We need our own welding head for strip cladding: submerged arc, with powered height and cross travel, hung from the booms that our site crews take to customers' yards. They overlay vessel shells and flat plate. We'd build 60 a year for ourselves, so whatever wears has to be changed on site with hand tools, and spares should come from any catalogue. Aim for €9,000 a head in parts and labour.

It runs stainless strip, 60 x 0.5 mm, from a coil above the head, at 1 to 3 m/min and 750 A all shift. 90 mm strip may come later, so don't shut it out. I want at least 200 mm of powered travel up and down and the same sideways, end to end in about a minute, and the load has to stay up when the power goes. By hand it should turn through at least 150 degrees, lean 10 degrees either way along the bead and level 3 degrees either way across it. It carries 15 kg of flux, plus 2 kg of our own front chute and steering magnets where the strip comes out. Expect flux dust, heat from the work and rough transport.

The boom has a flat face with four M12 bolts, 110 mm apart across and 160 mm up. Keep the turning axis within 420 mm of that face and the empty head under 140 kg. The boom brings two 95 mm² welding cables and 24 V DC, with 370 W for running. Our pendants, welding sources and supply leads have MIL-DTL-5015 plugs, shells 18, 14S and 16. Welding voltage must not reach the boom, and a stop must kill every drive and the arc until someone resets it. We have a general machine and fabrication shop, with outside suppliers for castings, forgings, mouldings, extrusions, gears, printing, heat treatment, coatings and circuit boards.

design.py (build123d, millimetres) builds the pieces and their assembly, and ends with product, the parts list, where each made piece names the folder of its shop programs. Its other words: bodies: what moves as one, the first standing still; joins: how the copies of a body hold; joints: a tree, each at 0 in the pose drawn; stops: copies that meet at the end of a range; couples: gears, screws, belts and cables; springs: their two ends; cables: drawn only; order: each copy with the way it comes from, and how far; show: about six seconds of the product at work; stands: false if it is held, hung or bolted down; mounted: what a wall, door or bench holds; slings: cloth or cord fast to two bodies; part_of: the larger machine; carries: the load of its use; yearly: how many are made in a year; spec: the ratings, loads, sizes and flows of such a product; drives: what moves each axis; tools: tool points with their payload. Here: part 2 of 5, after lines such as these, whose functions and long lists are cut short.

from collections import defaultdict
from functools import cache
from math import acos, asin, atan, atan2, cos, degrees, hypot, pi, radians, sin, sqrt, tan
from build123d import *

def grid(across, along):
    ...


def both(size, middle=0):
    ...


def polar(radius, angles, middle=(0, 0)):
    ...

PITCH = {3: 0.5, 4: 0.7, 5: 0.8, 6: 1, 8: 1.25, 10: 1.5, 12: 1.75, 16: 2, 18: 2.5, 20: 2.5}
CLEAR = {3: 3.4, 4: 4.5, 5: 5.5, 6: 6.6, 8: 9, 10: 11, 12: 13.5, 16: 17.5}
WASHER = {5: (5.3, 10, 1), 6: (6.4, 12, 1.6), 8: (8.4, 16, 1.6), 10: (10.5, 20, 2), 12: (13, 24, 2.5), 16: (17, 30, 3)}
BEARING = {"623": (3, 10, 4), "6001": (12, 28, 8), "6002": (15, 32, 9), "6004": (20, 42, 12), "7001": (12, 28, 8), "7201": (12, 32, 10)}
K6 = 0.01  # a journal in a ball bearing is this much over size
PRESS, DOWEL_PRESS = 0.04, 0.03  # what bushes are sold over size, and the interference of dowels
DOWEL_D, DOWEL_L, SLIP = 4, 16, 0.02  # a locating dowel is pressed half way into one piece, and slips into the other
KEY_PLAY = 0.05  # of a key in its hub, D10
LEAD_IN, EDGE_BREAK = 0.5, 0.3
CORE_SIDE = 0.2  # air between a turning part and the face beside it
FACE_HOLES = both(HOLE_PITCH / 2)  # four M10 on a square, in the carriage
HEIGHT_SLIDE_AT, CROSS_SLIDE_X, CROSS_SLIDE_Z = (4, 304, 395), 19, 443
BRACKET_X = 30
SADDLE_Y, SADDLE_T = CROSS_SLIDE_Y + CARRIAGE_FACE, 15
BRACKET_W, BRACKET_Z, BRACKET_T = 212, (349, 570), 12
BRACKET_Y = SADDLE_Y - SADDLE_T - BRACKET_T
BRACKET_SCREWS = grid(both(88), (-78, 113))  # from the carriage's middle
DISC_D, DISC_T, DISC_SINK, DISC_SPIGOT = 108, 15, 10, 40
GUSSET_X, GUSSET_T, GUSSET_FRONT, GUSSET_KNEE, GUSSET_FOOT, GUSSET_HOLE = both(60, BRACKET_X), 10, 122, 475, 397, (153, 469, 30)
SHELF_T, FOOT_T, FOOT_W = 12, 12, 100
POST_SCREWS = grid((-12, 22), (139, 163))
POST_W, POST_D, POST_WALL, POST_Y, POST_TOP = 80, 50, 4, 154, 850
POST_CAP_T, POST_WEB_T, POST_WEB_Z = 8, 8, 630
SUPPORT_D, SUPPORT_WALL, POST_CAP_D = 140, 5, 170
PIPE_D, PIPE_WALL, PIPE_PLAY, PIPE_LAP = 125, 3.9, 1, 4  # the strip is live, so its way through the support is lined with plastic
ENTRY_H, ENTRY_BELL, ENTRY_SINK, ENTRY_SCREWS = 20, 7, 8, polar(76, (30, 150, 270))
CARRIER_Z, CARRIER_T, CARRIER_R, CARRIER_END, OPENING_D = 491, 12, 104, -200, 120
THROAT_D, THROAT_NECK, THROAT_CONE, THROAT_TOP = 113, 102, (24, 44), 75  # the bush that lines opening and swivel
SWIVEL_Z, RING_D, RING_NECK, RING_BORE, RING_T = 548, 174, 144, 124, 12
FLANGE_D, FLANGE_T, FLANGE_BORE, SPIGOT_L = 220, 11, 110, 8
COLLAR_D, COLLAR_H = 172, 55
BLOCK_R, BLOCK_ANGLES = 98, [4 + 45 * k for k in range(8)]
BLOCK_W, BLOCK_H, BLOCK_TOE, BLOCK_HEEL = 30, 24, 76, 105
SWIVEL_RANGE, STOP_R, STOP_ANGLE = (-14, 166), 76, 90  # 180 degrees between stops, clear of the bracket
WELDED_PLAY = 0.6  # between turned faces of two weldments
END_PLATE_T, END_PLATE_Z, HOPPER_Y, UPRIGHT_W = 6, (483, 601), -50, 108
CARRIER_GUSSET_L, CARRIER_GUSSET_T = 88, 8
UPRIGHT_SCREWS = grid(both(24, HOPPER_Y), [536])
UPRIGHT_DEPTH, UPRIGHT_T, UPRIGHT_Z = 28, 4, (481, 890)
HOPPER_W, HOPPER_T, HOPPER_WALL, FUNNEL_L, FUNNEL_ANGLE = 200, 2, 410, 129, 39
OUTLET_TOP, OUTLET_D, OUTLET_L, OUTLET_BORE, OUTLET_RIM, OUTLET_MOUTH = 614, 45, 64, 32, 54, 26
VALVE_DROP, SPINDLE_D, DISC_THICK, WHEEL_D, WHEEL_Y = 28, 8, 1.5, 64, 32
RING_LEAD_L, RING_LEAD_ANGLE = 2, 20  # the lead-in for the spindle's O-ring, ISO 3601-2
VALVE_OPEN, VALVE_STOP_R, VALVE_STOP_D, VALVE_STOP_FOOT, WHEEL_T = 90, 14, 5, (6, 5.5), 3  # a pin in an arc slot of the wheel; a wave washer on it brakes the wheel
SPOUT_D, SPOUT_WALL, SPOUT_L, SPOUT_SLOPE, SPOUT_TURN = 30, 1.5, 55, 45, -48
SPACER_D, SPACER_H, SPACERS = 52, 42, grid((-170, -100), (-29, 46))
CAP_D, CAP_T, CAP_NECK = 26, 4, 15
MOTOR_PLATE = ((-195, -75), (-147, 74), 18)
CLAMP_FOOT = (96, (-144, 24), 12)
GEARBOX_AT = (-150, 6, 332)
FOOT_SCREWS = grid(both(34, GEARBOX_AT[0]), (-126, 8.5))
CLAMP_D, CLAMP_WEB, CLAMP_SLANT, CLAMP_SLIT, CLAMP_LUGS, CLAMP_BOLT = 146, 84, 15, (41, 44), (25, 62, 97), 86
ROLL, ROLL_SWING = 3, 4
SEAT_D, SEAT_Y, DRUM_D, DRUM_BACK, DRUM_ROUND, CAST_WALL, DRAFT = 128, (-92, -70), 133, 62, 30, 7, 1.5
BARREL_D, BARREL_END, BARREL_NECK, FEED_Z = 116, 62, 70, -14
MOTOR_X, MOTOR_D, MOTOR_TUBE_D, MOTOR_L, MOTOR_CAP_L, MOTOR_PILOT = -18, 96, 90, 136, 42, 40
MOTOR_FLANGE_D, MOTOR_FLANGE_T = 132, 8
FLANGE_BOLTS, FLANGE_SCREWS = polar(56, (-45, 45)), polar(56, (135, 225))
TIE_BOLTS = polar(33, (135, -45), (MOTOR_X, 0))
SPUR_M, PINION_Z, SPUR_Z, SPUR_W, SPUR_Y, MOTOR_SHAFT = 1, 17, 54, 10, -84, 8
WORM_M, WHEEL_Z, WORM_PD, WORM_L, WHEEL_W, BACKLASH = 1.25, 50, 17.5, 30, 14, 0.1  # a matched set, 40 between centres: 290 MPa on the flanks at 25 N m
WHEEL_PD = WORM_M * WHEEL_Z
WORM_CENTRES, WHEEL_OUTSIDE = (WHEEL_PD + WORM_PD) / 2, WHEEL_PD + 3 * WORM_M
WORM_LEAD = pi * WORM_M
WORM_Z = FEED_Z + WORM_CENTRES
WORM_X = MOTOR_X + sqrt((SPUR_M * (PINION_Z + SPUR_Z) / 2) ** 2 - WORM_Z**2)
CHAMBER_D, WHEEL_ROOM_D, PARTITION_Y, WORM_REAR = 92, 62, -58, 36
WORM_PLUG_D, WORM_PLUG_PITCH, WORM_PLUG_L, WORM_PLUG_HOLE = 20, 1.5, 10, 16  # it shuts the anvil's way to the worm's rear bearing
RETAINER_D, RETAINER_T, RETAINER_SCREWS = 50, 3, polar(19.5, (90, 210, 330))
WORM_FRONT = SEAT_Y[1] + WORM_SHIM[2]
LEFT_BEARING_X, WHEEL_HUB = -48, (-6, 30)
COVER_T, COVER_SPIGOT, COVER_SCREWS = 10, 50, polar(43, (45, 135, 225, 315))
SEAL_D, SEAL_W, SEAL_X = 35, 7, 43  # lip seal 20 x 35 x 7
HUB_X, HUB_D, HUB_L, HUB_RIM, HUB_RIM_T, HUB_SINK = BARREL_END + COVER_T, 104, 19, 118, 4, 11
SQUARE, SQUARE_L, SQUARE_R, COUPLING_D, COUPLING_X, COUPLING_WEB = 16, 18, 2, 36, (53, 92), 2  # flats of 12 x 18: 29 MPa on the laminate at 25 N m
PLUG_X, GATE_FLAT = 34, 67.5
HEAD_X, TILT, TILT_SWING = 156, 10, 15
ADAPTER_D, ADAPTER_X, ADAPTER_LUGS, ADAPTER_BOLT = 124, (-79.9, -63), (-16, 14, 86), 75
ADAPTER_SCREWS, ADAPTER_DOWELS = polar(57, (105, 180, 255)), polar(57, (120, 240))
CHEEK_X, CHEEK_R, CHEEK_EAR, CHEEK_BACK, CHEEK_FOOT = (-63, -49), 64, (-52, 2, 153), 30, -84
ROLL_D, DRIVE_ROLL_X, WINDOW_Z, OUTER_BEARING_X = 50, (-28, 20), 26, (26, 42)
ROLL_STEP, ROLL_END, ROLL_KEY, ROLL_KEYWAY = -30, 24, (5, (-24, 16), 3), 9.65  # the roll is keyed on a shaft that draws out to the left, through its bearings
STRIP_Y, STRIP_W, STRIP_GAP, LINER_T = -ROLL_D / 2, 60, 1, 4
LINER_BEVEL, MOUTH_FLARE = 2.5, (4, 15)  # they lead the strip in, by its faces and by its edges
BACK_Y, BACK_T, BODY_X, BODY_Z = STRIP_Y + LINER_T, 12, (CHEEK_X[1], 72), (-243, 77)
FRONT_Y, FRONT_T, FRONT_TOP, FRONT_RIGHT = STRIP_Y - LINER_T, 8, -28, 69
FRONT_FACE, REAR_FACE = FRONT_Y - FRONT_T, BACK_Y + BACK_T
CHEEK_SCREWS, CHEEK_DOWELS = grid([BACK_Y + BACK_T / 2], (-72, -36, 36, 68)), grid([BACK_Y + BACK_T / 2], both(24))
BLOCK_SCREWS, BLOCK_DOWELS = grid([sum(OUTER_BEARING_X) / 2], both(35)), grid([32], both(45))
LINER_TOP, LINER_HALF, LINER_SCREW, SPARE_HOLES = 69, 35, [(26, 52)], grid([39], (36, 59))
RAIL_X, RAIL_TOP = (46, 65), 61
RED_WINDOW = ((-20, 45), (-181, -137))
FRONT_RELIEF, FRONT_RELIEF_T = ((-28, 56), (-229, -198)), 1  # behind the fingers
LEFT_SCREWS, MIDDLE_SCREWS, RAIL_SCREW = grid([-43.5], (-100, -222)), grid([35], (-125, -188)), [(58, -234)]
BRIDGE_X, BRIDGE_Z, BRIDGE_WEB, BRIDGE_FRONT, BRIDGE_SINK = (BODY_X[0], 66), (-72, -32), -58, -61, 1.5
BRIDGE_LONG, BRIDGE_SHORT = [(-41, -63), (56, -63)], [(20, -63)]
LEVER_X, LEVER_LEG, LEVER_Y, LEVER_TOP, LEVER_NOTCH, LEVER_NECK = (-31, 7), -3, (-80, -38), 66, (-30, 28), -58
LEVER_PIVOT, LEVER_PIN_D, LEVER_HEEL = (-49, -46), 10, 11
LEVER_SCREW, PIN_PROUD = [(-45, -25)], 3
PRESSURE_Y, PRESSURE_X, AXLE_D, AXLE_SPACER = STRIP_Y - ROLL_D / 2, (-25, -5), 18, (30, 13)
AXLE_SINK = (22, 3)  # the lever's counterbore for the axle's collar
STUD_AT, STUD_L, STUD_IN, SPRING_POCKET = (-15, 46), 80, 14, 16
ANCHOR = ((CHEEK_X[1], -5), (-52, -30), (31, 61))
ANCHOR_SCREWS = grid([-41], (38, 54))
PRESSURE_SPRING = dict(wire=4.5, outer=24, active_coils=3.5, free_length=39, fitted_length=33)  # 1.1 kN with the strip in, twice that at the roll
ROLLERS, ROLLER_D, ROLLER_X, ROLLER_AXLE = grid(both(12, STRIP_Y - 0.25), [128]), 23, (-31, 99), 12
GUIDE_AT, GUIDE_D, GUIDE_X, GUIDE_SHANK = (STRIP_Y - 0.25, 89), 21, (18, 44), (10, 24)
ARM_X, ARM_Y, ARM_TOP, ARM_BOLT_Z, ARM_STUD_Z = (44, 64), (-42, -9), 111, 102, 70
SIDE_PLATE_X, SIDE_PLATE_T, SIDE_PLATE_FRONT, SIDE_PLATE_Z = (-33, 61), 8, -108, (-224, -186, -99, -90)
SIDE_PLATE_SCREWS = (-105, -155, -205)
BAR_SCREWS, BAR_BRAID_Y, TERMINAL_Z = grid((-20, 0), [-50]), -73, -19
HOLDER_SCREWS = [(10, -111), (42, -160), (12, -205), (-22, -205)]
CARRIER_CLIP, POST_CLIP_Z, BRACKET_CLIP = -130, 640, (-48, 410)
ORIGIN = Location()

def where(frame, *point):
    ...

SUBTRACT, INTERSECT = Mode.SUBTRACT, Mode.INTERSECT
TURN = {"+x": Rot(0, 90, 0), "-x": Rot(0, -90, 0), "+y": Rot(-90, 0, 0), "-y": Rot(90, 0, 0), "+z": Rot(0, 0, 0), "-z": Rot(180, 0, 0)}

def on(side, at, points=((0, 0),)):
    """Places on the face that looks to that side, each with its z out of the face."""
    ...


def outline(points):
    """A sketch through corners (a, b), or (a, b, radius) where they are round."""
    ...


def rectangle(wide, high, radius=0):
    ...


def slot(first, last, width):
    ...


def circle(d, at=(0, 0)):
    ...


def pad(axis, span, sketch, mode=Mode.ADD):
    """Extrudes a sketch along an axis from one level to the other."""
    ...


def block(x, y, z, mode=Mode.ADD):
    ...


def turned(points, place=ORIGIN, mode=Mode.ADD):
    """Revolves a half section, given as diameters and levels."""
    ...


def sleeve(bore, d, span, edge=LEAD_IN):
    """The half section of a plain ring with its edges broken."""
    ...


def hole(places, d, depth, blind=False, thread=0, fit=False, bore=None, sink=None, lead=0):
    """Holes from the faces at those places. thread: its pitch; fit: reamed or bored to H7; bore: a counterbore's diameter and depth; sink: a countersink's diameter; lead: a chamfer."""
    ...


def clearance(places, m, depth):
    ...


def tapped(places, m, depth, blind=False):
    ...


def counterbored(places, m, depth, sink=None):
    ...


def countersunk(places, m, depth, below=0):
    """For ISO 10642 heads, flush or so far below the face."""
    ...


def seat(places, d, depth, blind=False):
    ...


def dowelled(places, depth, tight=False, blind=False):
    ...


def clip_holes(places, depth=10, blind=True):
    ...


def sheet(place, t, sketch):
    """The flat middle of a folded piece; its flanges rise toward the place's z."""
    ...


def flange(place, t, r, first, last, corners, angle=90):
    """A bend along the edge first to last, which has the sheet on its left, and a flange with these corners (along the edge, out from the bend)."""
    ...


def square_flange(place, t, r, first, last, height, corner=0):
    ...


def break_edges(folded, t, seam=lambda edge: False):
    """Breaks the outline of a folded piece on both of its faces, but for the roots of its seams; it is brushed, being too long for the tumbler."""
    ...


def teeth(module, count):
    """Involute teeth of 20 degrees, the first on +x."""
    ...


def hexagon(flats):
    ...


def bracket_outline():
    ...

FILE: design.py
def make_saddle():
    with BuildPart() as saddle:
        pad("y", (-SADDLE_T, 0), bracket_outline())
        tapped(on("-y", -SADDLE_T, BRACKET_SCREWS), 12, SADDLE_T)
        clearance(on("-y", -SADDLE_T, grid(FACE_HOLES, FACE_HOLES)), 10, SADDLE_T)
    return saddle.part


def make_bracket_plate():
    with BuildPart() as plate:
        pad("y", (0, BRACKET_T), bracket_outline())
        clearance(on("-y", 0, BRACKET_SCREWS), 12, BRACKET_T)
        hole(on("-y", 0, grid(FACE_HOLES, FACE_HOLES)), 12, BRACKET_T)
        hole(on("-y", 0), DISC_SPIGOT + 0.5, BRACKET_T)
        clip_holes(on("-y", 0, [(BRACKET_CLIP[0] - BRACKET_X, BRACKET_CLIP[1] - CROSS_SLIDE_Z)]), BRACKET_T, False)
    return plate.part


def make_bracket_gusset():
    with BuildPart() as gusset:
        top = BRACKET_Z[1] - SHELF_T
        pad("x", both(GUSSET_T / 2), outline([(BRACKET_Y, top), (GUSSET_FRONT, top), (GUSSET_FRONT, GUSSET_KNEE), (BRACKET_Y - 6, GUSSET_FOOT), (BRACKET_Y, GUSSET_FOOT)]))
        hole(on("+x", GUSSET_T / 2, [GUSSET_HOLE[:2]]), GUSSET_HOLE[2], GUSSET_T)
    return gusset.part


def make_bracket_shelf():
    with BuildPart() as shelf:
        block((GUSSET_X[0] - GUSSET_T / 2, GUSSET_X[1] + GUSSET_T / 2), (GUSSET_FRONT, BRACKET_Y), (-SHELF_T, 0))
        hole(on("+z", 0, POST_SCREWS), 12, SHELF_T)
    return shelf.part


def make_clamp_disc():
    with BuildPart() as disc:
        turned([(0, -5), (DISC_SPIGOT, -5, 1), (DISC_SPIGOT, 0), (DISC_D, 0, LEAD_IN), (DISC_D, DISC_T, 1), (0, DISC_T)])
        counterbored(on("+z", DISC_T, grid(FACE_HOLES, FACE_HOLES)), 10, DISC_T, DISC_SINK)
    return disc.part


def make_post_foot():
    with BuildPart() as foot:
        pad("z", (0, FOOT_T), rectangle(both(FOOT_W / 2), (GUSSET_FRONT, BRACKET_Y + BRACKET_T), 4))
        tapped(on("+z", FOOT_T, POST_SCREWS), 10, FOOT_T)
    return foot.part


POST_L = POST_TOP - BRACKET_Z[1] - FOOT_T
SUPPORT_L = POST_TOP - SWIVEL_Z - FLANGE_T


def make_post():
    with BuildPart() as post:
        pad("z", (0, POST_L), rectangle(both(POST_W / 2), both(POST_D / 2), 2 * POST_WALL))
        pad("z", (0, POST_L), rectangle(both(POST_W / 2 - POST_WALL), both(POST_D / 2 - POST_WALL), POST_WALL), SUBTRACT)
        clip_holes(on("-x", -POST_W / 2, [(0, POST_CLIP_Z + POST_L - POST_TOP)]), POST_WALL, False)
    return post.part


def make_post_web():
    with BuildPart() as web:
        block(both(POST_WEB_T / 2), (SUPPORT_D / 2, POST_Y - POST_D / 2), (POST_WEB_Z - POST_TOP, 0))
    return web.part


def make_post_cap():
    with BuildPart() as cap:
        pad("z", (0, POST_CAP_T), circle(POST_CAP_D))
        pad("z", (0, POST_CAP_T), rectangle(both(POST_W / 2 + 7), (0, POST_Y + POST_D / 2 + 7), 10))
        hole(on("+z", POST_CAP_T), PIPE_D + PIPE_PLAY, POST_CAP_T)
        tapped(on("+z", POST_CAP_T, ENTRY_SCREWS), 5, POST_CAP_T)
    return cap.part


def make_support_tube():
    with BuildPart() as tube:
        pad("z", (0, SUPPORT_L), circle(SUPPORT_D))
        pad("z", (0, SUPPORT_L), circle(SUPPORT_D - 2 * SUPPORT_WALL), SUBTRACT)
    return tube.part


def make_support_liner():
    with BuildPart() as pipe:
        span = 0, SUPPORT_L + POST_CAP_T + PIPE_LAP
        pad("z", span, circle(PIPE_D))
        pad("z", span, circle(PIPE_D - 2 * PIPE_WALL), SUBTRACT)
    return pipe.part


def make_entry_ring():  # the strip comes down through it
    with BuildPart() as ring:
        bore, socket, deep = PIPE_D - 2 * PIPE_WALL - 1.2, PIPE_D + PIPE_PLAY / 2, PIPE_LAP + 0.5
        turned([(socket, 0, LEAD_IN), (POST_CAP_D, 0, LEAD_IN), (POST_CAP_D, ENTRY_H, 1), (bore + 2 * ENTRY_BELL, ENTRY_H, 2), (bore, ENTRY_H - 1.6 * ENTRY_BELL), (bore, deep), (socket, deep)])
        hole(on("+z", ENTRY_H, ENTRY_SCREWS), CLEAR[5], ENTRY_H, bore=(WASHER[5][1] + 1, ENTRY_SINK))
    return ring.part


# ================================================================ swivel and carrier
def make_throat_bush():
    """It lies on the carrier inside the swivel ring, and reaches up into the support's liner."""
    with BuildPart() as bush:
        nose, body, neck, shoulder = OPENING_D - PIPE_PLAY, RING_BORE - WELDED_PLAY, FLANGE_BORE - PIPE_PLAY, SWIVEL_Z - SPIGOT_L - CARRIER_Z - 0.5
        turned([(THROAT_D, 0, 1), (nose, 0, LEAD_IN), (nose, CARRIER_T), (body, CARRIER_T), (body, shoulder, LEAD_IN), (neck, shoulder), (neck, THROAT_TOP, LEAD_IN),
                (THROAT_NECK, THROAT_TOP, 2.5), (THROAT_NECK, THROAT_CONE[1]), (THROAT_D, THROAT_CONE[0])])
    return bush.part


def make_collar():
    with BuildPart() as collar:
        turned(sleeve(SUPPORT_D + 0.2, COLLAR_D, (0, COLLAR_H), 1))
    return collar.part


def make_collar_flange():
    with BuildPart() as ring:
        spigot = RING_BORE - WELDED_PLAY
        turned([(FLANGE_BORE, -SPIGOT_L, 1), (spigot, -SPIGOT_L, 1), (spigot, 0), (FLANGE_D, 0, LEAD_IN), (FLANGE_D, FLANGE_T, LEAD_IN), (FLANGE_BORE, FLANGE_T, 1)])
        clearance(on("-z", 0, polar(BLOCK_R, BLOCK_ANGLES)), 10, FLANGE_T)
        hole(on("-z", 0, polar(STOP_R, [STOP_ANGLE])), 6 - DOWEL_PRESS, FLANGE_T, fit=True)  # stop pin
    return ring.part


def make_clamp_block():
    with BuildPart() as clamp:
        toe, step, heel, back = (r - BLOCK_R for r in (BLOCK_TOE, RING_D / 2 + 1.5, BLOCK_HEEL, FLANGE_D / 2))
        block((toe, back), both(BLOCK_W / 2), (-BLOCK_H, 0))
        block((toe, step), both(BLOCK_W / 2), (-RING_T, 0), SUBTRACT)
        block((step, heel), both(BLOCK_W / 2), (-0.5, 0), SUBTRACT)  # it bears on heel and toe only
        tapped(on("+z", -0.5), 10, BLOCK_H - 0.5)
    return clamp.part


def make_swivel_ring():
    with BuildPart() as ring:
        foot = CARRIER_Z + CARRIER_T - SWIVEL_Z
        turned([(RING_BORE, foot), (RING_NECK, foot), (RING_NECK, -RING_T), (RING_D, -RING_T, LEAD_IN), (RING_D, 0, LEAD_IN), (RING_BORE, 0, 1)])
        play = degrees(WELDED_PLAY / STOP_R)
        with BuildSketch() as groove:  # the stop pin runs in it
            with BuildLine(mode=Mode.PRIVATE) as arc:
                CenterArc((0, 0), STOP_R, STOP_ANGLE - SWIVEL_RANGE[1] + play, SWIVEL_RANGE[1] - SWIVEL_RANGE[0] - 2 * play)
            SlotArc(arc.edge(), 6 + 2 * WELDED_PLAY)
        pad("z", (-6, 0), groove.sketch, SUBTRACT)
    return ring.part


def make_carrier():
    with BuildPart() as carrier:
        pad("z", (0, CARRIER_T), circle(2 * CARRIER_R))
        block((CARRIER_END, 0), both(CARRIER_R), (0, CARRIER_T))
        hole(on("+z", CARRIER_T), OPENING_D, CARRIER_T)
        hole(on("+z", CARRIER_T, SPACERS), CAP_NECK + 0.5, CARRIER_T)
        clip_holes(on("+y", CARRIER_R, [(CARRIER_CLIP, CARRIER_T / 2)]))
    return carrier.part


def make_carrier_end():
    with BuildPart() as plate:
        block((-END_PLATE_T, 0), both(UPRIGHT_W / 2, HOPPER_Y), END_PLATE_Z)
        clearance(on("+x", 0, UPRIGHT_SCREWS), 6, END_PLATE_T)
    return plate.part


def make_carrier_gusset():
    with BuildPart() as gusset:
        high = END_PLATE_Z[1] - CARRIER_Z - CARRIER_T
        pad("y", both(CARRIER_GUSSET_T / 2), outline([(0, 0), (CARRIER_GUSSET_L, 0), (CARRIER_GUSSET_L, 3), (3, high), (0, high)]))
    return gusset.part


# ================================================================ flux hopper
UPRIGHT = Location(Plane((0, 0, 0), (0, -1, 0), (-1, 0, 0)))
HOPPER_KNEE = 2 * HOPPER_T * sin(radians(FUNNEL_ANGLE)) + FUNNEL_L * cos(radians(FUNNEL_ANGLE))  # above the outlet


def make_hopper_upright():
    with BuildPart() as upright:
        (a0, a1), (z0, z1) = both(UPRIGHT_W / 2 - 2 * UPRIGHT_T, -HOPPER_Y), UPRIGHT_Z
        sheet(UPRIGHT, UPRIGHT_T, rectangle((a0, a1), UPRIGHT_Z))
        square_flange(UPRIGHT, UPRIGHT_T, UPRIGHT_T, (a1, z0), (a1, z1), UPRIGHT_DEPTH)
        square_flange(UPRIGHT, UPRIGHT_T, UPRIGHT_T, (a0, z1), (a0, z0), UPRIGHT_DEPTH)
        break_edges(upright, UPRIGHT_T)
        clearance(on("+x", 0, UPRIGHT_SCREWS), 6, UPRIGHT_T)
    return upright.part


def make_hopper_side():
    """A quarter of the hopper, its outside on z = 0; the four are welded corner to corner."""
    with BuildPart() as side:
        half = HOPPER_W / 2 - HOPPER_T - 0.35
        narrowing = FUNNEL_L * sin(radians(FUNNEL_ANGLE))
        sheet(ORIGIN, HOPPER_T, rectangle(both(half), (0, HOPPER_WALL)))
        flange(ORIGIN, HOPPER_T, HOPPER_T, (-half, 0), (half, 0), [(2 * half - narrowing, FUNNEL_L), (narrowing, FUNNEL_L)], FUNNEL_ANGLE)
        inside = [edge for face in side.faces() if face.normal_at().Z > 0.99 * cos(radians(FUNNEL_ANGLE)) for edge in face.edges()]
        break_edges(side, HOPPER_T, lambda edge: edge in inside and edge.center().Y < HOPPER_WALL - HOPPER_T)
    return side.part


def make_hopper_outlet():
    with BuildPart() as outlet:
        turned([(OUTLET_MOUTH, -OUTLET_L), (OUTLET_D, -OUTLET_L, LEAD_IN), (OUTLET_D, -4), (OUTLET_RIM, -4, 1), (OUTLET_RIM, 0, LEAD_IN), (OUTLET_BORE, 0), (OUTLET_BORE, 12 - OUTLET_L), (OUTLET_MOUTH, 6 - OUTLET_L)])
        hole(on("+y", OUTLET_D / 2, [(0, -VALVE_DROP)]), SPINDLE_D, OUTLET_D - 3.3, blind=True, fit=True)
        mouth = SPINDLE_D + 2 * RING_LEAD_L * tan(radians(RING_LEAD_ANGLE))
        turned([(0, -RING_LEAD_L), (SPINDLE_D, -RING_LEAD_L), (mouth, 0), (0, 0)], Pos(0, OUTLET_D / 2, -VALVE_DROP) * TURN["+y"], SUBTRACT)
        hole(on("+y", OUTLET_D / 2, [(0, -VALVE_DROP - VALVE_STOP_R)]), VALVE_STOP_FOOT[0], (OUTLET_D - OUTLET_BORE) / 2 + 0.5, fit=True)
    return outlet.part


def make_spout():
    with BuildPart() as spout:
        pad("z", (-SPOUT_L, SPOUT_D), circle(SPOUT_D))
        pad("z", (-SPOUT_L, SPOUT_D), circle(SPOUT_D - 2 * SPOUT_WALL), SUBTRACT)
        split(bisect_by=Plane((0, 0, 0), z_dir=(sin(radians(SPOUT_SLOPE)), 0, cos(radians(SPOUT_SLOPE)))), keep=Keep.BOTTOM)
    return spout.part


VALVE_SCREWS = grid([0], both(6))
VALVE_RING = OUTLET_D / 2 - 3.6


def make_valve_spindle():
    with BuildPart() as spindle:
        d, tip, top, groove = SPINDLE_D - 0.05, 4 - OUTLET_D / 2, WHEEL_Y + WHEEL_T - 0.3, both(1, VALVE_RING)
        turned([(0, tip), (d, tip, LEAD_IN), (d, groove[0]), (5.6, groove[0]), (5.6, groove[1]), (d, groove[1]), (d, top, 0.3), (0, top)])
        block((0, d), both(d), both(OUTLET_BORE / 2), SUBTRACT)
        block((3, d), both(d), (WHEEL_Y, top), SUBTRACT)
        tapped(on("+x", 0, VALVE_SCREWS), 3, d / 2)
        tapped(on("+z", top), 4, 8, blind=True)
    return spindle.part


def make_valve_disc():
    with BuildPart() as disc:
        pad("x", (0, DISC_THICK), circle(OUTLET_BORE - 0.5))
        clearance(on("+x", DISC_THICK, VALVE_SCREWS), 3, DISC_THICK)
    return disc.part


def make_valve_wheel():
    with BuildPart() as wheel:
        play = degrees(0.15 / VALVE_STOP_R)
        with BuildLine(mode=Mode.PRIVATE) as arc:
            CenterArc((0, 0), VALVE_STOP_R, 180 + play, VALVE_OPEN - 2 * play)
        with BuildSketch() as face:
            Circle(WHEEL_D / 2)
            Circle(WHEEL_D / 2 - 4, mode=SUBTRACT)
            Rectangle(10, WHEEL_D - 4)
            Circle(9)
            SlotArc(arc.edge(), VALVE_STOP_D + 8)
            fillet([v for v in face.vertices() if abs(abs(v.X) - 5) < 0.01 and (v.Y > 0 or v.Y < 8 - WHEEL_D / 2)], 2)
            SlotArc(arc.edge(), VALVE_STOP_D + 0.3, mode=SUBTRACT)
        pad("z", (0, WHEEL_T), face.sketch)
        with BuildSketch() as bore:
            Circle(SPINDLE_D / 2 + 0.05)
            add(rectangle((3.1, 6), both(6)), mode=SUBTRACT)
        pad("z", (0, WHEEL_T), bore.sketch, SUBTRACT)
    return wheel.part


WAVE_WASHER, WAVE_GAP, E_CLIP = (5.3, 10, 0.5), 0.7, (4, 9, 0.7)  # DIN 137 and DIN 6799
VALVE_CLIP = WHEEL_Y + WHEEL_T + WASHER[5][2] + WAVE_GAP


def make_valve_stop():
    with BuildPart() as pin:
        (foot, deep), d, seat_at, groove = VALVE_STOP_FOOT, VALVE_STOP_D, OUTLET_D / 2, (VALVE_CLIP, VALVE_CLIP + E_CLIP[2] + 0.05)
        turned([(0, seat_at - deep), (foot + DOWEL_PRESS, seat_at - deep, LEAD_IN), (foot + DOWEL_PRESS, seat_at), (11, seat_at), (11, WHEEL_Y), (d, WHEEL_Y), (d, groove[0]), (E_CLIP[0], groove[0]), (E_CLIP[0], groove[1]), (d, groove[1]),
                (d, groove[1] + 1.5, 0.3), (0, groove[1] + 1.5)])
    return pin.part


def make_e_clip():  # bought
    with BuildPart() as clip:
        bore, d, t = E_CLIP
        turned(sleeve(bore, d, (0, t), 0))
        block((0, d), both(0.42 * bore), (0, t), SUBTRACT)
    return clip.part


def make_valve_seal():  # bought
    with BuildPart() as ring:
        Torus(3.5, 0.75)
    return ring.part


# ================================================================ motor mounting
def make_insulating_spacer():
    with BuildPart() as spacer:
        turned(sleeve(CLEAR[10], SPACER_D, (0, SPACER_H), 1))
    return spacer.part


def make_insulating_cap():
    with BuildPart() as cap:
        turned([(10.5, 0.5 - CARRIER_T), (CAP_NECK, 0.5 - CARRIER_T, LEAD_IN), (CAP_NECK, 0), (CAP_D, 0), (CAP_D, CAP_T, LEAD_IN), (10.5, CAP_T)])
    return cap.part


PLATE_TOP = CARRIER_Z - SPACER_H
FOOT_TOP = PLATE_TOP - MOTOR_PLATE[2]
CLAMP_TOP = FOOT_TOP - CLAMP_FOOT[2] - GEARBOX_AT[2]
CLAMP_Y = SEAT_Y[0] + CORE_SIDE, SEAT_Y[1]
SLANT = Rot(0, -CLAMP_SLANT, 0)  # of the slit and its lugs


def make_motor_plate():
    with BuildPart() as plate:
        wide, deep, t = MOTOR_PLATE
        pad("z", (-t, 0), rectangle(wide, deep, 4))
        tapped(on("+z", 0, SPACERS), 10, t)
        clearance(on("+z", 0, FOOT_SCREWS), 10, t)
    return plate.part


def make_clamp_foot():
    with BuildPart() as foot:
        wide, deep, t = CLAMP_FOOT
        pad("z", (-t, 0), rectangle(both(wide / 2, GEARBOX_AT[0]), deep, 3))
        tapped(on("+z", 0, FOOT_SCREWS), 10, t)
    return foot.part


def make_gearbox_clamp():
    with BuildPart() as clamp:
        low, high, reach = CLAMP_LUGS
        with BuildSketch() as face:
            Circle(CLAMP_D / 2)
            add(rectangle(both(CLAMP_WEB / 2), (0, CLAMP_TOP)))
            add(rectangle((20, reach), (low, high), 3).rotate(Axis.Z, CLAMP_SLANT))
            fillet([v for v in face.vertices() if abs(hypot(v.X, v.Y) - CLAMP_D / 2) < 0.01 and v.Y > 1], 7)
            fillet(face.vertices().sort_by_distance((CLAMP_WEB / 2, high / cos(radians(CLAMP_SLANT)) + CLAMP_WEB / 2 * tan(radians(CLAMP_SLANT)), 0))[0], 7)
        pad("y", CLAMP_Y, face.sketch)
        seat(on("+y", CLAMP_Y[1]), SEAT_D + 0.04, CLAMP_Y[1] - CLAMP_Y[0])
        middle = sum(CLAMP_Y) / 2
        clearance([SLANT * p for p in on("-z", low, [(CLAMP_BOLT, middle)])], 10, CLAMP_SLIT[0] - low + 1)
        tapped([SLANT * p for p in on("+z", high, [(CLAMP_BOLT, middle)])], 10, high - CLAMP_SLIT[1] + 1)
        tapped(on("-z", -CLAMP_D / 2, [(0, middle)]), 6, (CLAMP_D - SEAT_D) / 2 + 1)
        slit("y", CLAMP_Y, rectangle((30, reach + 1), CLAMP_SLIT).rotate(Axis.Z, CLAMP_SLANT))
    return clamp.part


def slit(axis, span, sketch):
    """The saw cut that lets a clamp close; it is made last."""
    pad(axis, span, sketch, SUBTRACT)


# ================================================================ gearbox
WORM = Pos(WORM_X, 0, WORM_Z) * TURN["+y"]
FEED = Pos(0, 0, FEED_Z) * TURN["+x"]
STOP_HOLE_D = round(6 + SEAT_D * sin(radians(ROLL_SWING)))  # the clamp's set screw swings in it
[PLUG] = on("-z", FEED_Z - BARREL_D / 2, [(PLUG_X, 0)])


def drum(front, back, radius, corner):
    """The round body about the motor's direction, widest at the parting, y = 0."""
    slope = tan(radians(DRAFT))
    with BuildSketch() as section:
        add(outline([(0, front), (radius + (front - SEAT_Y[1]) * slope, front), (radius - SEAT_Y[1] * slope, 0), (radius - SEAT_Y[1] * slope - back * slope, back, corner), (0, back)]))
    return Solid.revolve(section.face(), 360, Axis.Y)


def gearbox_casting(front=SEAT_Y[0], right=BARREL_END):
    with BuildPart() as body:
        add(drum(front, DRUM_BACK, DRUM_D / 2, DRUM_ROUND))
        turned([(0, -34), (BARREL_D - 30, -28), (BARREL_D, -10), (BARREL_D, right), (0, right)], FEED)
    return body.part


def gearbox_room():
    with BuildPart() as room:
        add(drum(PARTITION_Y, DRUM_BACK - CAST_WALL, DRUM_D / 2 - CAST_WALL, DRUM_ROUND - CAST_WALL))
        block((-80, BARREL_END - 20), both(80), both(80), INTERSECT)
        turned([(0, -10), (BARREL_D - 2 * CAST_WALL - 4, -10), (BARREL_D - 2 * CAST_WALL, 0), (BARREL_D - 2 * CAST_WALL, BARREL_END - 20), (0, BARREL_END - 20)], FEED)
        boss, floor = LEFT_BEARING_X + 12, LEFT_BEARING_X - 6
        turned([(0, -75), (62, -75), (56, boss, 2), (35, boss), (33, floor, 4), (0, floor)], FEED, SUBTRACT)
        turned([(0, WORM_REAR + 13), (20, WORM_REAR + 13, 3), (22, WORM_REAR), (42, WORM_REAR, 2), (44, DRUM_BACK), (0, DRUM_BACK)], WORM, SUBTRACT)
        fillet(room.edges().group_by(Axis.Y)[0], 3)
    return room.part


def chamber():
    with BuildSketch() as sketch:
        Circle(CHAMBER_D / 2)
        add(circle(WHEEL_ROOM_D, (WORM_X, WORM_Z)))
    return sketch.sketch


def make_gearbox_housing():
    with BuildPart() as housing:
        add(gearbox_casting())
        add(gearbox_room(), mode=SUBTRACT)
        turned(sleeve(SEAT_D, DRUM_D + 10, SEAT_Y, 0), TURN["+y"], SUBTRACT)
        pad("y", SEAT_Y, chamber(), SUBTRACT)
        worm = [(WORM_X, WORM_Z)]
        seat(on("-y", SEAT_Y[1], worm), BEARING["7001"][1], WORM_REAR + BEARING["7001"][2] - SEAT_Y[1])
        tapped(on("-y", SEAT_Y[1], [(WORM_X + a, WORM_Z + b) for a, b in RETAINER_SCREWS]), 4, PARTITION_Y - SEAT_Y[1])
        tapped(on("-y", SEAT_Y[0], FLANGE_BOLTS + FLANGE_SCREWS), 6, 14, blind=True)
        block((BARREL_END, DRUM_D), (-BARREL_D / 2 - 2, DRUM_D), both(DRUM_D + 10), SUBTRACT)
        block((-DRUM_D, -GATE_FLAT), both(DRUM_D), both(DRUM_D), SUBTRACT)  # where the casting's gate is milled off
        seat(on("+x", BARREL_END, [(0, FEED_Z)]), BARREL_NECK, 20)
        hole(on("+x", LEFT_BEARING_X + 12, [(0, FEED_Z)]), BEARING["6004"][1], 12, fit=True)
        tapped(on("+x", BARREL_END, [(a, FEED_Z + b) for a, b in COVER_SCREWS]), 6, 14, blind=True)
        hole(on("-z", -SEAT_D / 2, [(0, sum(CLAMP_Y) / 2)]), STOP_HOLE_D, 5, blind=True)
        hole([PLUG], 8, 13, thread=PITCH[8], bore=(14, 1.5))  # grease plug
        hole(on("+y", DRUM_BACK, worm), WORM_PLUG_D, WORM_PLUG_HOLE, thread=WORM_PLUG_PITCH)
    return housing.part


def make_worm_plug():  # bought, DIN 906
    with BuildPart() as plug:
        turned([(0, -WORM_PLUG_L), (WORM_PLUG_D, -WORM_PLUG_L, 1), (WORM_PLUG_D, 0, LEAD_IN), (0, 0)])
        pad("z", (-WORM_PLUG_L / 2, 0), hexagon(WORM_PLUG_D / 2), SUBTRACT)
    return plug.part


def make_motor_flange():
    with BuildPart() as cover:
        turned([(0, -2), (CHAMBER_D - 0.1, -2, LEAD_IN), (CHAMBER_D - 0.1, 0), (MOTOR_FLANGE_D, 0), (MOTOR_FLANGE_D, MOTOR_FLANGE_T, 1), (0, MOTOR_FLANGE_T)])
        top = MOTOR_FLANGE_T
        seat(on("+z", top, [(MOTOR_X, 0)]), MOTOR_PILOT, top + 2)
        clearance(on("+z", top, FLANGE_BOLTS), 6, top)
        countersunk(on("+z", top, FLANGE_SCREWS), 6, top, 0.2)
        tapped(on("+z", top, TIE_BOLTS), 5, top + 2)
    return cover.part


def make_output_cover():
    with BuildPart() as cover:
        bearing, pilot = WHEEL_HUB[1], BARREL_NECK - 0.04
        turned([(BEARING["6004"][1], bearing, LEAD_IN), (pilot, bearing, 1), (pilot, BARREL_END), (BARREL_D, BARREL_END, LEAD_IN), (BARREL_D, HUB_X, LEAD_IN), (COVER_SPIGOT - 0.05, HUB_X),
                (COVER_SPIGOT - 0.05, HUB_X + 3, LEAD_IN), (COUPLING_D + 4, HUB_X + 3, LEAD_IN), (COUPLING_D + 4, COUPLING_X[0] - 1), (24, COUPLING_X[0] - 1), (24, SEAL_X + SEAL_W),
                (SEAL_D, SEAL_X + SEAL_W), (SEAL_D, bearing + 12, LEAD_IN), (BEARING["6004"][1], bearing + 12)])
        clearance(on("+z", HUB_X, COVER_SCREWS), 6, COVER_T)
    return cover.part


def make_insulating_hub():
    with BuildPart() as hub:
        turned([(COVER_SPIGOT, 0, LEAD_IN), (HUB_RIM, 0), (HUB_RIM, HUB_RIM_T), (HUB_D - 0.04, HUB_RIM_T), (HUB_D - 0.04, HUB_L, 1), (COVER_SPIGOT, HUB_L, LEAD_IN)])
        hole(on("+z", HUB_L, COVER_SCREWS), CLEAR[6], HUB_L, bore=(WASHER[6][1] + 1, HUB_SINK))
        reach = sqrt((HUB_D / 2) ** 2 - 9) * sin(radians(TILT_SWING)) + 3 * cos(radians(TILT_SWING)) - 3.1
        pad("x", (HUB_D / 2 - 9, HUB_D / 2), slot((-reach, HUB_SLOT), (reach, HUB_SLOT), 6.2), SUBTRACT)  # ends the tilt
    return hub.part


HUB_SLOT = HEAD_X + sum(ADAPTER_X) / 2 - HUB_X


def key_seat(d, width, span, deep):
    pad("x", (d / 2 - deep, d / 2 + 1), slot((0, span[0] + width / 2), (0, span[1] - width / 2), width), SUBTRACT)


def square_end(span):
    with BuildSketch() as waste:
        Circle(SQUARE + 1)
        Rectangle(SQUARE - 0.1, SQUARE - 0.1, mode=SUBTRACT)
    pad("z", span, waste.sketch, SUBTRACT)


WHEEL_KEY, SPUR_KEY = (6, (-2, 26), 3.5), (4, (-82.5, -72.5), 2.5)  # DIN 6885 A: width, from and to, depth

def make_output_shaft():
    with BuildPart() as shaft:
        d, end = 20 + K6, COUPLING_X[0] + SQUARE_L
        turned([(0, LEFT_BEARING_X), (d, LEFT_BEARING_X, LEAD_IN), (d, LEFT_BEARING_X + 12), (26, LEFT_BEARING_X + 12, LEAD_IN), (26, WHEEL_HUB[0], LEAD_IN), (d, WHEEL_HUB[0]), (d, end, 1), (0, end)])
        key_seat(20, *WHEEL_KEY)
        square_end((COUPLING_X[0], end))
    return shaft.part


WHEEL_KEYWAY, SPUR_KEYWAY, SPUR_BORE = 12.8, 7.8, 12.02


def wheel_gap(z):
    """The gap between two teeth on +x, so far from the wheel's middle plane: what the worm's thread rolls out there."""
    slope, rise, pitch = tan(radians(20)), WORM_LEAD / 2 / pi, WHEEL_PD / 2
    root, rim = sqrt((WORM_PD / 2 + 1.25 * WORM_M) ** 2 - z**2), WORM_CENTRES - WHEEL_OUTSIDE / 2 - 0.2  # from the worm's axis
    flanks = []
    for side in (-1, 1):
        thread_at = lambda deep: side * (WORM_LEAD / 4 + BACKLASH / 2 + (WORM_PD / 2 - hypot(deep, z)) * slope) + rise * atan(z / deep)
        points = [(WORM_CENTRES - root, thread_at(root), z)]
        for deep in (root + (rim - root) * share for share in (0.2, 0.45, 0.7, 1)):
            x, lean = WORM_CENTRES - deep, -side * slope * deep / hypot(deep, z) - rise * z / (deep**2 + z**2)
            y = (x - pitch) / lean
            points.append(where(Rot(0, 0, -degrees((y - thread_at(deep)) / pitch)), x, y, z))
        flanks.append(points)
    return Wire([Edge.make_spline([Vector(p) for p in flanks[0]]), Edge.make_line(flanks[0][-1], flanks[1][-1]), Edge.make_spline([Vector(p) for p in flanks[1][::-1]]), Edge.make_line(flanks[1][0], flanks[0][0])])


def make_worm_wheel():  # bought with the worm; throated
    with BuildPart() as wheel:
        rim = both(WHEEL_W / 2, WORM_X)
        turned([(20.02, WHEEL_HUB[0], LEAD_IN), (34, WHEEL_HUB[0], LEAD_IN), (34, rim[0]), (WHEEL_OUTSIDE, rim[0]), (WHEEL_OUTSIDE, rim[1]), (34, rim[1]), (34, WHEEL_HUB[1] - 5), (26.5, WHEEL_HUB[1] - 1), (26.5, WHEEL_HUB[1]), (20.02, WHEEL_HUB[1], LEAD_IN)])
        with Locations((0, 0, WORM_X)):
            Torus(WORM_CENTRES, WORM_PD / 2 - WORM_M, mode=SUBTRACT)
        gap = Solid.make_loft([wheel_gap((WHEEL_W / 2 + 0.1) * k / 3) for k in range(-3, 4)])
        for first in (0, 1):
            add([gap.moved(Pos(0, 0, WORM_X) * Rot(0, 0, 360 * (k + 0.5) / WHEEL_Z)) for k in range(first, WHEEL_Z, 2)], mode=SUBTRACT, clean=False)
        block((0, WHEEL_KEYWAY), both((WHEEL_KEY[0] + KEY_PLAY) / 2), WHEEL_HUB, SUBTRACT)
    return wheel.part


WORM_ROOT, WORM_TIP = WORM_PD - 2.5 * WORM_M, WORM_PD + 2 * WORM_M
WORM_GAP = WORM_LEAD / 2 + BACKLASH - 2.5 * WORM_M * tan(radians(20))  # at the root


def make_worm():  # bought with its ends machined; one start, right hand, hardened and ground
    with BuildPart() as worm:
        d, front, rear = 12 + K6, WORM_FRONT + BEARING["7001"][2], WORM_REAR + BEARING["7001"][2]
        turned([(0, SPUR_Y + 0.5), (d, SPUR_Y + 0.5, LEAD_IN), (d, front), (14, front), (14, -WORM_L / 2 - 3), (WORM_TIP, -WORM_L / 2), (WORM_TIP, WORM_L / 2), (14, WORM_L / 2 + 3), (14, WORM_REAR), (d, WORM_REAR), (d, rear, LEAD_IN), (0, rear)])
        rise = (WORM_TIP - WORM_ROOT) / 2 + 0.2
        flank = WORM_GAP / 2 + rise * tan(radians(20))
        gap = Face(Wire.make_polygon([(WORM_ROOT / 2 + r, 0, z) for r, z in ((0, -WORM_GAP / 2), (rise, -flank), (rise, flank), (0, WORM_GAP / 2))]))
        turn = Solid.sweep(gap, Edge.make_helix(WORM_LEAD, WORM_LEAD, WORM_PD / 2), is_frenet=True)
        for k in range(-5, 5):
            add(turn.moved(Pos(0, 0, k * WORM_LEAD)), mode=SUBTRACT, clean=False)
        key_seat(12, *SPUR_KEY)
        hole(on("-z", SPUR_Y + 0.5), 4, 10)
    return worm.part


def make_spur_wheel():
    with BuildPart() as wheel:
        hub = WORM_FRONT - SPUR_Y
        turned([(SPUR_BORE, 0, LEAD_IN), (SPUR_M * (SPUR_Z + 2), 0), (SPUR_M * (SPUR_Z + 2), SPUR_W), (19, SPUR_W), (19, hub - 1), (17, hub), (SPUR_BORE, hub, LEAD_IN)])
        turned(sleeve(44, 60, (0, SPUR_W), 0), mode=SUBTRACT)
        pad("z", (0, SPUR_W), teeth(SPUR_M, SPUR_Z) - circle(40))
        block((0, SPUR_KEYWAY), both((SPUR_KEY[0] + KEY_PLAY) / 2), (0, hub), SUBTRACT)
    return wheel.part


PINION_W = SPUR_W + 2


def make_pinion():
    with BuildPart() as pinion:
        turned([(MOTOR_SHAFT, 0, 0.3), (SPUR_M * (PINION_Z + 2), 0), (SPUR_M * (PINION_Z + 2), PINION_W), (MOTOR_SHAFT, PINION_W, 0.3)])
        turned(sleeve(13, 22, (0, PINION_W), 0), mode=SUBTRACT)
        pad("z", (0, PINION_W), teeth(SPUR_M, PINION_Z) - circle(12))
    return pinion.part


def make_bearing_retainer():
    with BuildPart() as ring:
        pad("z", (0, RETAINER_T), circle(RETAINER_D))
        hole(on("+z", RETAINER_T), 23, RETAINER_T)
        countersunk(on("+z", RETAINER_T, RETAINER_SCREWS), 4, RETAINER_T)
    return ring.part


def make_coupling():  # its web parts the live shaft from the gearbox's
    with BuildPart() as coupling:
        ends = COUPLING_X[0], COUPLING_X[1] - CORE_SIDE
        turned([(0, ends[0]), (COUPLING_D, ends[0], 1), (COUPLING_D, ends[1], 1), (0, ends[1])])
        for span in zip(ends, both(COUPLING_WEB / 2, sum(ends) / 2)):
            pad("z", span, rectangle(both(SQUARE / 2), both(SQUARE / 2), SQUARE_R), SUBTRACT)
    return coupling.part


def make_key(width, span, _):  # bought
    with BuildPart() as key:
        pad("x", (0, width), slot((0, span[0] + width / 2), (0, span[1] - width / 2), width))
    return key.part


def make_lip_seal():  # bought; drawn as fitted
    with BuildPart() as seal:
        turned([(SEAL_D, 0), (SEAL_D, SEAL_W), (22, SEAL_W), (20, 2), (22, 1), (24, 5.5), (SEAL_D - 3, 5.5), (SEAL_D - 3, 0)])
    return seal.part


MOTOR_GLAND = Pos(0, 0, MOTOR_L - 20) * Rot(0, 0, 228) * TURN["+x"] * Pos(0, 0, MOTOR_D / 2)
TIE_SINK, TIE_L = 6, 137


def make_feed_motor():  # bought
    with BuildPart() as motor:
        cap = MOTOR_L - MOTOR_CAP_L
        turned([(0, -3), (MOTOR_PILOT - 0.04, -3), (MOTOR_PILOT - 0.04, 0), (MOTOR_TUBE_D + 3, 0), (MOTOR_TUBE_D + 3, 4, 1), (MOTOR_TUBE_D, 4), (MOTOR_TUBE_D, cap), (MOTOR_D, cap, 1), (MOTOR_D, MOTOR_L, 1.5), (37, MOTOR_L), (35, MOTOR_L + 2), (0, MOTOR_L + 2)])
        for angle in (-40, 140):  # brush caps
            turned([(0, -4), (24, -4), (24, 4, 1), (18, 4), (18, 2), (0, 2)], Pos(0, 0, cap + 14) * Rot(0, 0, angle) * TURN["+x"] * Pos(0, 0, MOTOR_D / 2))
        turned([(0, -3), (15, -3), (15, 1), (8, 1), (7, 3), (0, 3)], Pos(0, 0, cap + 16) * Rot(0, 0, -8) * TURN["+x"] * Pos(0, 0, MOTOR_D / 2))
        turned([(0, -4), (22, -4), (22, 7, 1.5), (0, 7)], MOTOR_GLAND)
        for x, y in polar(36, range(0, 360, 90)):  # the screws of the brush gear
            turned([(0, MOTOR_L - 1), (9, MOTOR_L - 1), (9, MOTOR_L + 1), (5, MOTOR_L + 2.5), (0, MOTOR_L + 2.5)], Pos(x, y))
        turned([(0, -3), (12.1, -3), (12.1, 12), (56, 12), (56, MOTOR_L - 16), (12.1, MOTOR_L - 16), (12.1, MOTOR_L - 3), (28, MOTOR_L - 3), (28, MOTOR_L + 2), (0, MOTOR_L + 2)], mode=SUBTRACT)
        counterbored(on("+z", MOTOR_L, [(x - MOTOR_X, y) for x, y in TIE_BOLTS]), 5, MOTOR_L, TIE_SINK)
    return motor.part


def make_motor_end_plug():  # bought
    with BuildPart() as plug:
        turned([(0, MOTOR_L - 3), (28, MOTOR_L - 3), (28, MOTOR_L + 2.5, 0.5), (0, MOTOR_L + 2.5)])
    return plug.part


MOTOR_Y = SEAT_Y[0] - MOTOR_FLANGE_T
PINION_Y = SPUR_Y + SPUR_W - PINION_W + 0.5


def make_feed_armature():  # bought
    with BuildPart() as armature:
        shoulder, d = MOTOR_Y - PINION_Y, MOTOR_SHAFT + 0.03
        turned([(0, shoulder - PINION_W), (d, shoulder - PINION_W, 0.3), (d, shoulder), (12, shoulder), (12, 12.1), (20, 12.1), (20, 15), (46, 16), (55, 28), (55, 84), (46, 94), (30, 96), (30, MOTOR_L - 20), (20, MOTOR_L - 20),
                (20, MOTOR_L - 16.1), (12, MOTOR_L - 16.1), (12, MOTOR_L - 5), (0, MOTOR_L - 5)])
    return armature.part


# ================================================================ feeder
def make_adapter_ring():
    with BuildPart() as ring:
        low, high, reach = ADAPTER_LUGS
        middle = sum(ADAPTER_X) / 2
        with BuildSketch() as face:
            Circle(ADAPTER_D / 2)
            add(rectangle((0, reach), (low, high), 3))
            fillet([v for v in face.vertices() if abs(hypot(v.X, v.Y) - ADAPTER_D / 2) < 0.01 and v.X > 0], 7)
        pad("x", ADAPTER_X, face.sketch)
        seat(on("-x", ADAPTER_X[0]), HUB_D, ADAPTER_X[1] - ADAPTER_X[0])
        tapped(on("+x", ADAPTER_X[1], ADAPTER_SCREWS), 5, 11, blind=True)
        dowelled(on("-x", ADAPTER_X[0], ADAPTER_DOWELS), ADAPTER_X[1] - ADAPTER_X[0], tight=True)
        clearance(on("-z", low, [(middle, ADAPTER_BOLT)]), 8, -low)
        tapped(on("+z", high, [(middle, ADAPTER_BOLT)]), 8, high)
        tapped(on("-z", -ADAPTER_D / 2, [(middle, 0)]), 6, (ADAPTER_D - HUB_D) / 2 + 1)
        slit("x", ADAPTER_X, rectangle((30, reach + 1), both(1.5)))
    return ring.part


def make_cheek():
    with BuildPart() as cheek:
        front, rear, top = CHEEK_EAR
        t = CHEEK_X[1] - CHEEK_X[0]
        with BuildSketch() as face:
            Circle(CHEEK_R)
            add(rectangle((CHEEK_BACK, CHEEK_R), both(CHEEK_R)), mode=SUBTRACT)
            add(outline([(front, 0), (front, top - 12), (front + 12, top), (rear - 12, top), (rear, top - 12), (rear, CHEEK_FOOT, 4), (FRONT_FACE, CHEEK_FOOT, 4), (FRONT_FACE, 0)]))
            fillet([v for v in face.vertices() if abs(hypot(v.X, v.Y) - CHEEK_R) < 0.01 and v.X < CHEEK_BACK - 1 and abs(v.Y) > 1], 7)
        pad("x", CHEEK_X, face.sketch)
        seat(on("+x", CHEEK_X[1]), BEARING["6004"][1], BEARING["6004"][2])
        hole(on("+x", CHEEK_X[1]), 34, t)
        counterbored(on("+x", CHEEK_X[1], ADAPTER_SCREWS), 5, t)
        dowelled(on("+x", CHEEK_X[1], ADAPTER_DOWELS + CHEEK_DOWELS), t)
        counterbored(on("-x", CHEEK_X[0], CHEEK_SCREWS + ANCHOR_SCREWS), 6, t)
        tapped(on("+x", CHEEK_X[1], ROLLERS), 10, t)
        hole(on("+x", CHEEK_X[1], [GUIDE_AT]), GUIDE_SHANK[0], t, fit=True)
        tapped(on("+y", rear, [(sum(CHEEK_X) / 2, GUIDE_AT[1])]), 6, rear - GUIDE_AT[0])
    return cheek.part


def make_anchor():
    with BuildPart() as anchor:
        block(*ANCHOR)
        tapped(on("-x", ANCHOR[0][0], ANCHOR_SCREWS), 6, 15, blind=True)
        tapped(on("-y", ANCHOR[1][0], [STUD_AT]), 10, 15, blind=True)
    return anchor.part


STACK_SCREWS = LEFT_SCREWS + MIDDLE_SCREWS
ARM_STUD = [(sum(ARM_X) / 2, ARM_STUD_Z)]


def make_back_plate():
    with BuildPart() as plate:
        block(BODY_X, (BACK_Y, REAR_FACE), BODY_Z)
        pad("y", (BACK_Y, REAR_FACE), rectangle((DRIVE_ROLL_X[0] - 6, OUTER_BEARING_X[1] + 3), both(WINDOW_Z), 4), SUBTRACT)
        block((BODY_X[0], DRIVE_ROLL_X[0]), (-15, REAR_FACE), both(14), SUBTRACT)
        tapped(on("+y", REAR_FACE, STACK_SCREWS + BRIDGE_LONG + BLOCK_SCREWS + HOLDER_SCREWS + ARM_STUD), 6, BACK_T)
        tapped(on("+y", REAR_FACE, RAIL_SCREW + SPARE_HOLES[1:]), 5, BACK_T)
        tapped(on("+y", REAR_FACE, LINER_SCREW), 4, BACK_T)
        tapped(on("-x", BODY_X[0], CHEEK_SCREWS), 6, 15, blind=True)
        dowelled(on("-x", BODY_X[0], CHEEK_DOWELS), DOWEL_L / 2 + 2, tight=True, blind=True)
        dowelled(on("+y", REAR_FACE, BLOCK_DOWELS), BACK_T, tight=True)
    return plate.part


def make_drive_roll():
    with BuildPart() as roll:
        left, (first, last) = CHEEK_X[1], DRIVE_ROLL_X
        turned([(20 + SLIP, left, LEAD_IN), (26, left, LEAD_IN), (26, first, 1), (ROLL_D, first, 1), (ROLL_D, last, 1), (26, last, 1), (26, ROLL_END, LEAD_IN),
                (15 + SLIP, ROLL_END, LEAD_IN), (15 + SLIP, ROLL_STEP, LEAD_IN), (20 + SLIP, ROLL_STEP)])  # the 50 mm face is knurled
        block((0, ROLL_KEYWAY), both((ROLL_KEY[0] + KEY_PLAY) / 2), (ROLL_STEP, ROLL_END), SUBTRACT)
    return roll.part


ROLL_SHAFT_X = COUPLING_X[1] - HEAD_X, CHEEK_X[1] - BEARING["6004"][2], ROLL_STEP - 1, OUTER_BEARING_X[0] + BEARING["6002"][2] - 0.5


def make_roll_shaft():  # its end screw clamps the roll and both inner rings against the collar
    with BuildPart() as shaft:
        (square, collar, step, end), large, small = ROLL_SHAFT_X, 20 - K6, 15 - K6
        turned([(0, square - SQUARE_L), (20, square - SQUARE_L, 1), (20, square), (26, square, LEAD_IN), (26, collar, LEAD_IN), (large, collar), (large, step, LEAD_IN), (small, step), (small, end, LEAD_IN), (0, end)])
        square_end((square - SQUARE_L, square))
        key_seat(15, *ROLL_KEY)
        tapped(on("+z", end), 6, 15, blind=True)
    return shaft.part


def make_bearing_block():
    with BuildPart() as housing:
        nose, ear = WINDOW_Z - 4.5, BLOCK_DOWELS[1][1] + 6
        pad("x", OUTER_BEARING_X, outline([(BACK_Y + 0.3, -nose), (REAR_FACE, -nose, 3.5), (REAR_FACE, -ear), (REAR_FACE + 12, -ear), (REAR_FACE + 12, -nose - 3, 3.5), (22, -nose - 3, 8), (22, nose + 3, 8), (REAR_FACE + 12, nose + 3, 3.5),
                                           (REAR_FACE + 12, ear), (REAR_FACE, ear), (REAR_FACE, nose, 3.5), (BACK_Y + 0.3, nose)]))
        seat(on("-x", OUTER_BEARING_X[0]), BEARING["6002"][1], BEARING["6002"][2])
        hole(on("-x", OUTER_BEARING_X[0]), 25, OUTER_BEARING_X[1] - OUTER_BEARING_X[0])
        clearance(on("+y", REAR_FACE + 12, BLOCK_SCREWS), 6, 12)
        dowelled(on("+y", REAR_FACE + 12, BLOCK_DOWELS), 12)
    return housing.part


def make_back_liner():
    with BuildPart() as liner:
        pad("y", (STRIP_Y, BACK_Y), outline([(BODY_X[0], BODY_Z[0]), (RAIL_X[0], BODY_Z[0]), (RAIL_X[0], FRONT_TOP), (LINER_HALF, FRONT_TOP, 3.5), (LINER_HALF, LINER_TOP), (-LINER_HALF, LINER_TOP), (-LINER_HALF, FRONT_TOP, 3.5), (BODY_X[0], FRONT_TOP)]))
        pad("y", (STRIP_Y, BACK_Y), rectangle((DRIVE_ROLL_X[0] - 2, DRIVE_ROLL_X[1] + 2), both(WINDOW_Z - 1), 3.5), SUBTRACT)
        clearance(on("-y", STRIP_Y, STACK_SCREWS + BRIDGE_LONG[:1]), 6, LINER_T)
        countersunk(on("-y", STRIP_Y, LINER_SCREW), 4, LINER_T, 0.4)
        chamfer(liner.edges().filter_by(Axis.X).group_by(Axis.Z)[-1].sort_by(Axis.Y)[0], LINER_BEVEL)
    return liner.part


def make_front_liner():
    with BuildPart() as liner:
        block((BODY_X[0], RAIL_X[0]), (FRONT_Y, STRIP_Y), (BODY_Z[0], FRONT_TOP))
        chamfer(liner.edges().filter_by(Axis.X).group_by(Axis.Z)[-1].sort_by(Axis.Y)[-1], LINER_BEVEL)
        half, (flare, long) = STRIP_W / 2 + 0.5, MOUTH_FLARE
        wall = [(half, BODY_Z[0]), (half, FRONT_TOP - long), (half + flare, FRONT_TOP)]
        pad("y", (STRIP_Y - STRIP_GAP, STRIP_Y), outline(wall + [(-x, z) for x, z in wall[::-1]]), SUBTRACT)  # the strip's channel
        clearance(on("+y", STRIP_Y, STACK_SCREWS + BRIDGE_LONG[:1]), 6, LINER_T)
    return liner.part


def make_side_rail():
    with BuildPart() as rail:
        block(RAIL_X, (FRONT_Y, BACK_Y), (BODY_Z[0], RAIL_TOP))
        clearance(on("-y", FRONT_Y, BRIDGE_LONG[1:]), 6, BACK_Y - FRONT_Y)
        clearance(on("-y", FRONT_Y, RAIL_SCREW), 5, BACK_Y - FRONT_Y)
    return rail.part


def make_front_plate():
    with BuildPart() as plate:
        block((BODY_X[0], FRONT_RIGHT), (FRONT_FACE, FRONT_Y), (BODY_Z[0], FRONT_TOP))
        pad("y", (FRONT_FACE, FRONT_Y), rectangle(*RED_WINDOW, 2), SUBTRACT)
        pad("y", (FRONT_FACE, FRONT_FACE + FRONT_RELIEF_T), rectangle(*FRONT_RELIEF, 6), SUBTRACT)
        clearance(on("+y", FRONT_Y, STACK_SCREWS + BRIDGE_LONG), 6, FRONT_T)
        clearance(on("+y", FRONT_Y, RAIL_SCREW), 5, FRONT_T)
        tapped(on("+y", FRONT_Y, BRIDGE_SHORT), 6, FRONT_T)
        countersunk(on("+y", FRONT_Y, grid(SIDE_PLATE_X, SIDE_PLATE_SCREWS)), 5, FRONT_T, 0.2)
    return plate.part


def make_bridge():
    with BuildPart() as bridge:
        deep = FRONT_FACE - BRIDGE_FRONT
        block(BRIDGE_X, (BRIDGE_FRONT, FRONT_FACE), BRIDGE_Z)
        block((LEVER_X[0] - CORE_SIDE, LEVER_X[1] + CORE_SIDE), (BRIDGE_FRONT, FRONT_FACE), (BRIDGE_WEB, BRIDGE_Z[1]), SUBTRACT)
        counterbored(on("-y", BRIDGE_FRONT, BRIDGE_LONG + BRIDGE_SHORT), 6, deep, BRIDGE_SINK)
        hole(on("+x", BRIDGE_X[1], [LEVER_PIVOT]), LEVER_PIN_D, BRIDGE_X[1] - BRIDGE_X[0], fit=True)
        tapped(on("-z", BRIDGE_Z[0], BAR_SCREWS), 6, BRIDGE_WEB - BRIDGE_Z[0])
        tapped(on("+z", BRIDGE_Z[1], PIN_SCREW), 6, BRIDGE_Z[1] - LEVER_PIVOT[1])
    return bridge.part


PIN_SCREW = [(48, LEVER_PIVOT[0])]


def make_lever_pin():
    with BuildPart() as pin:
        turned([(0, BRIDGE_X[0] + 1), (LEVER_PIN_D - 0.04, BRIDGE_X[0] + 1, LEAD_IN), (LEVER_PIN_D - 0.04, BRIDGE_X[1] + PIN_PROUD, 1), (0, BRIDGE_X[1] + PIN_PROUD)])
    return pin.part


def make_lever():
    with BuildPart() as lever:
        (front, back), heel = LEVER_Y, LEVER_PIVOT[1] - LEVER_HEEL
        pad("x", LEVER_X, outline([(front, LEVER_TOP, 3), (back, LEVER_TOP - 3, 3), (back, LEVER_NOTCH[0]), (back - 1, heel, 9), (front + 12, heel), (front, heel + 12)]))
        pad("x", (LEVER_X[0], LEVER_LEG), outline([(front - 9, LEVER_NOTCH[0]), (0, LEVER_NOTCH[0]), (0, LEVER_TOP + 9), (LEVER_NECK, LEVER_TOP + 9), *LEVER_RELIEF]), SUBTRACT)
        hole(on("-x", LEVER_X[0], [LEVER_PIVOT]), LEVER_PIN_D, LEVER_X[1] - LEVER_X[0], fit=True)
        hole(on("-x", LEVER_LEG, [(PRESSURE_Y, 0)]), AXLE_D, LEVER_X[1] - LEVER_LEG, fit=True, bore=AXLE_SINK)
        tapped(on("+x", LEVER_X[1], LEVER_SCREW), 5, LEVER_X[1] - LEVER_LEG)
        hole(on("-y", front, [STUD_AT]), 13, LEVER_NECK - front, bore=(PRESSURE_SPRING["outer"] + 1, SPRING_POCKET))
    return lever.part


LEVER_RELIEF = [(LEVER_NECK, LEVER_NOTCH[1]), (LEVER_Y[0] + 9, LEVER_NOTCH[1] - 10), (LEVER_Y[0] - 9, LEVER_NOTCH[1] - 14)]  # clears the roll
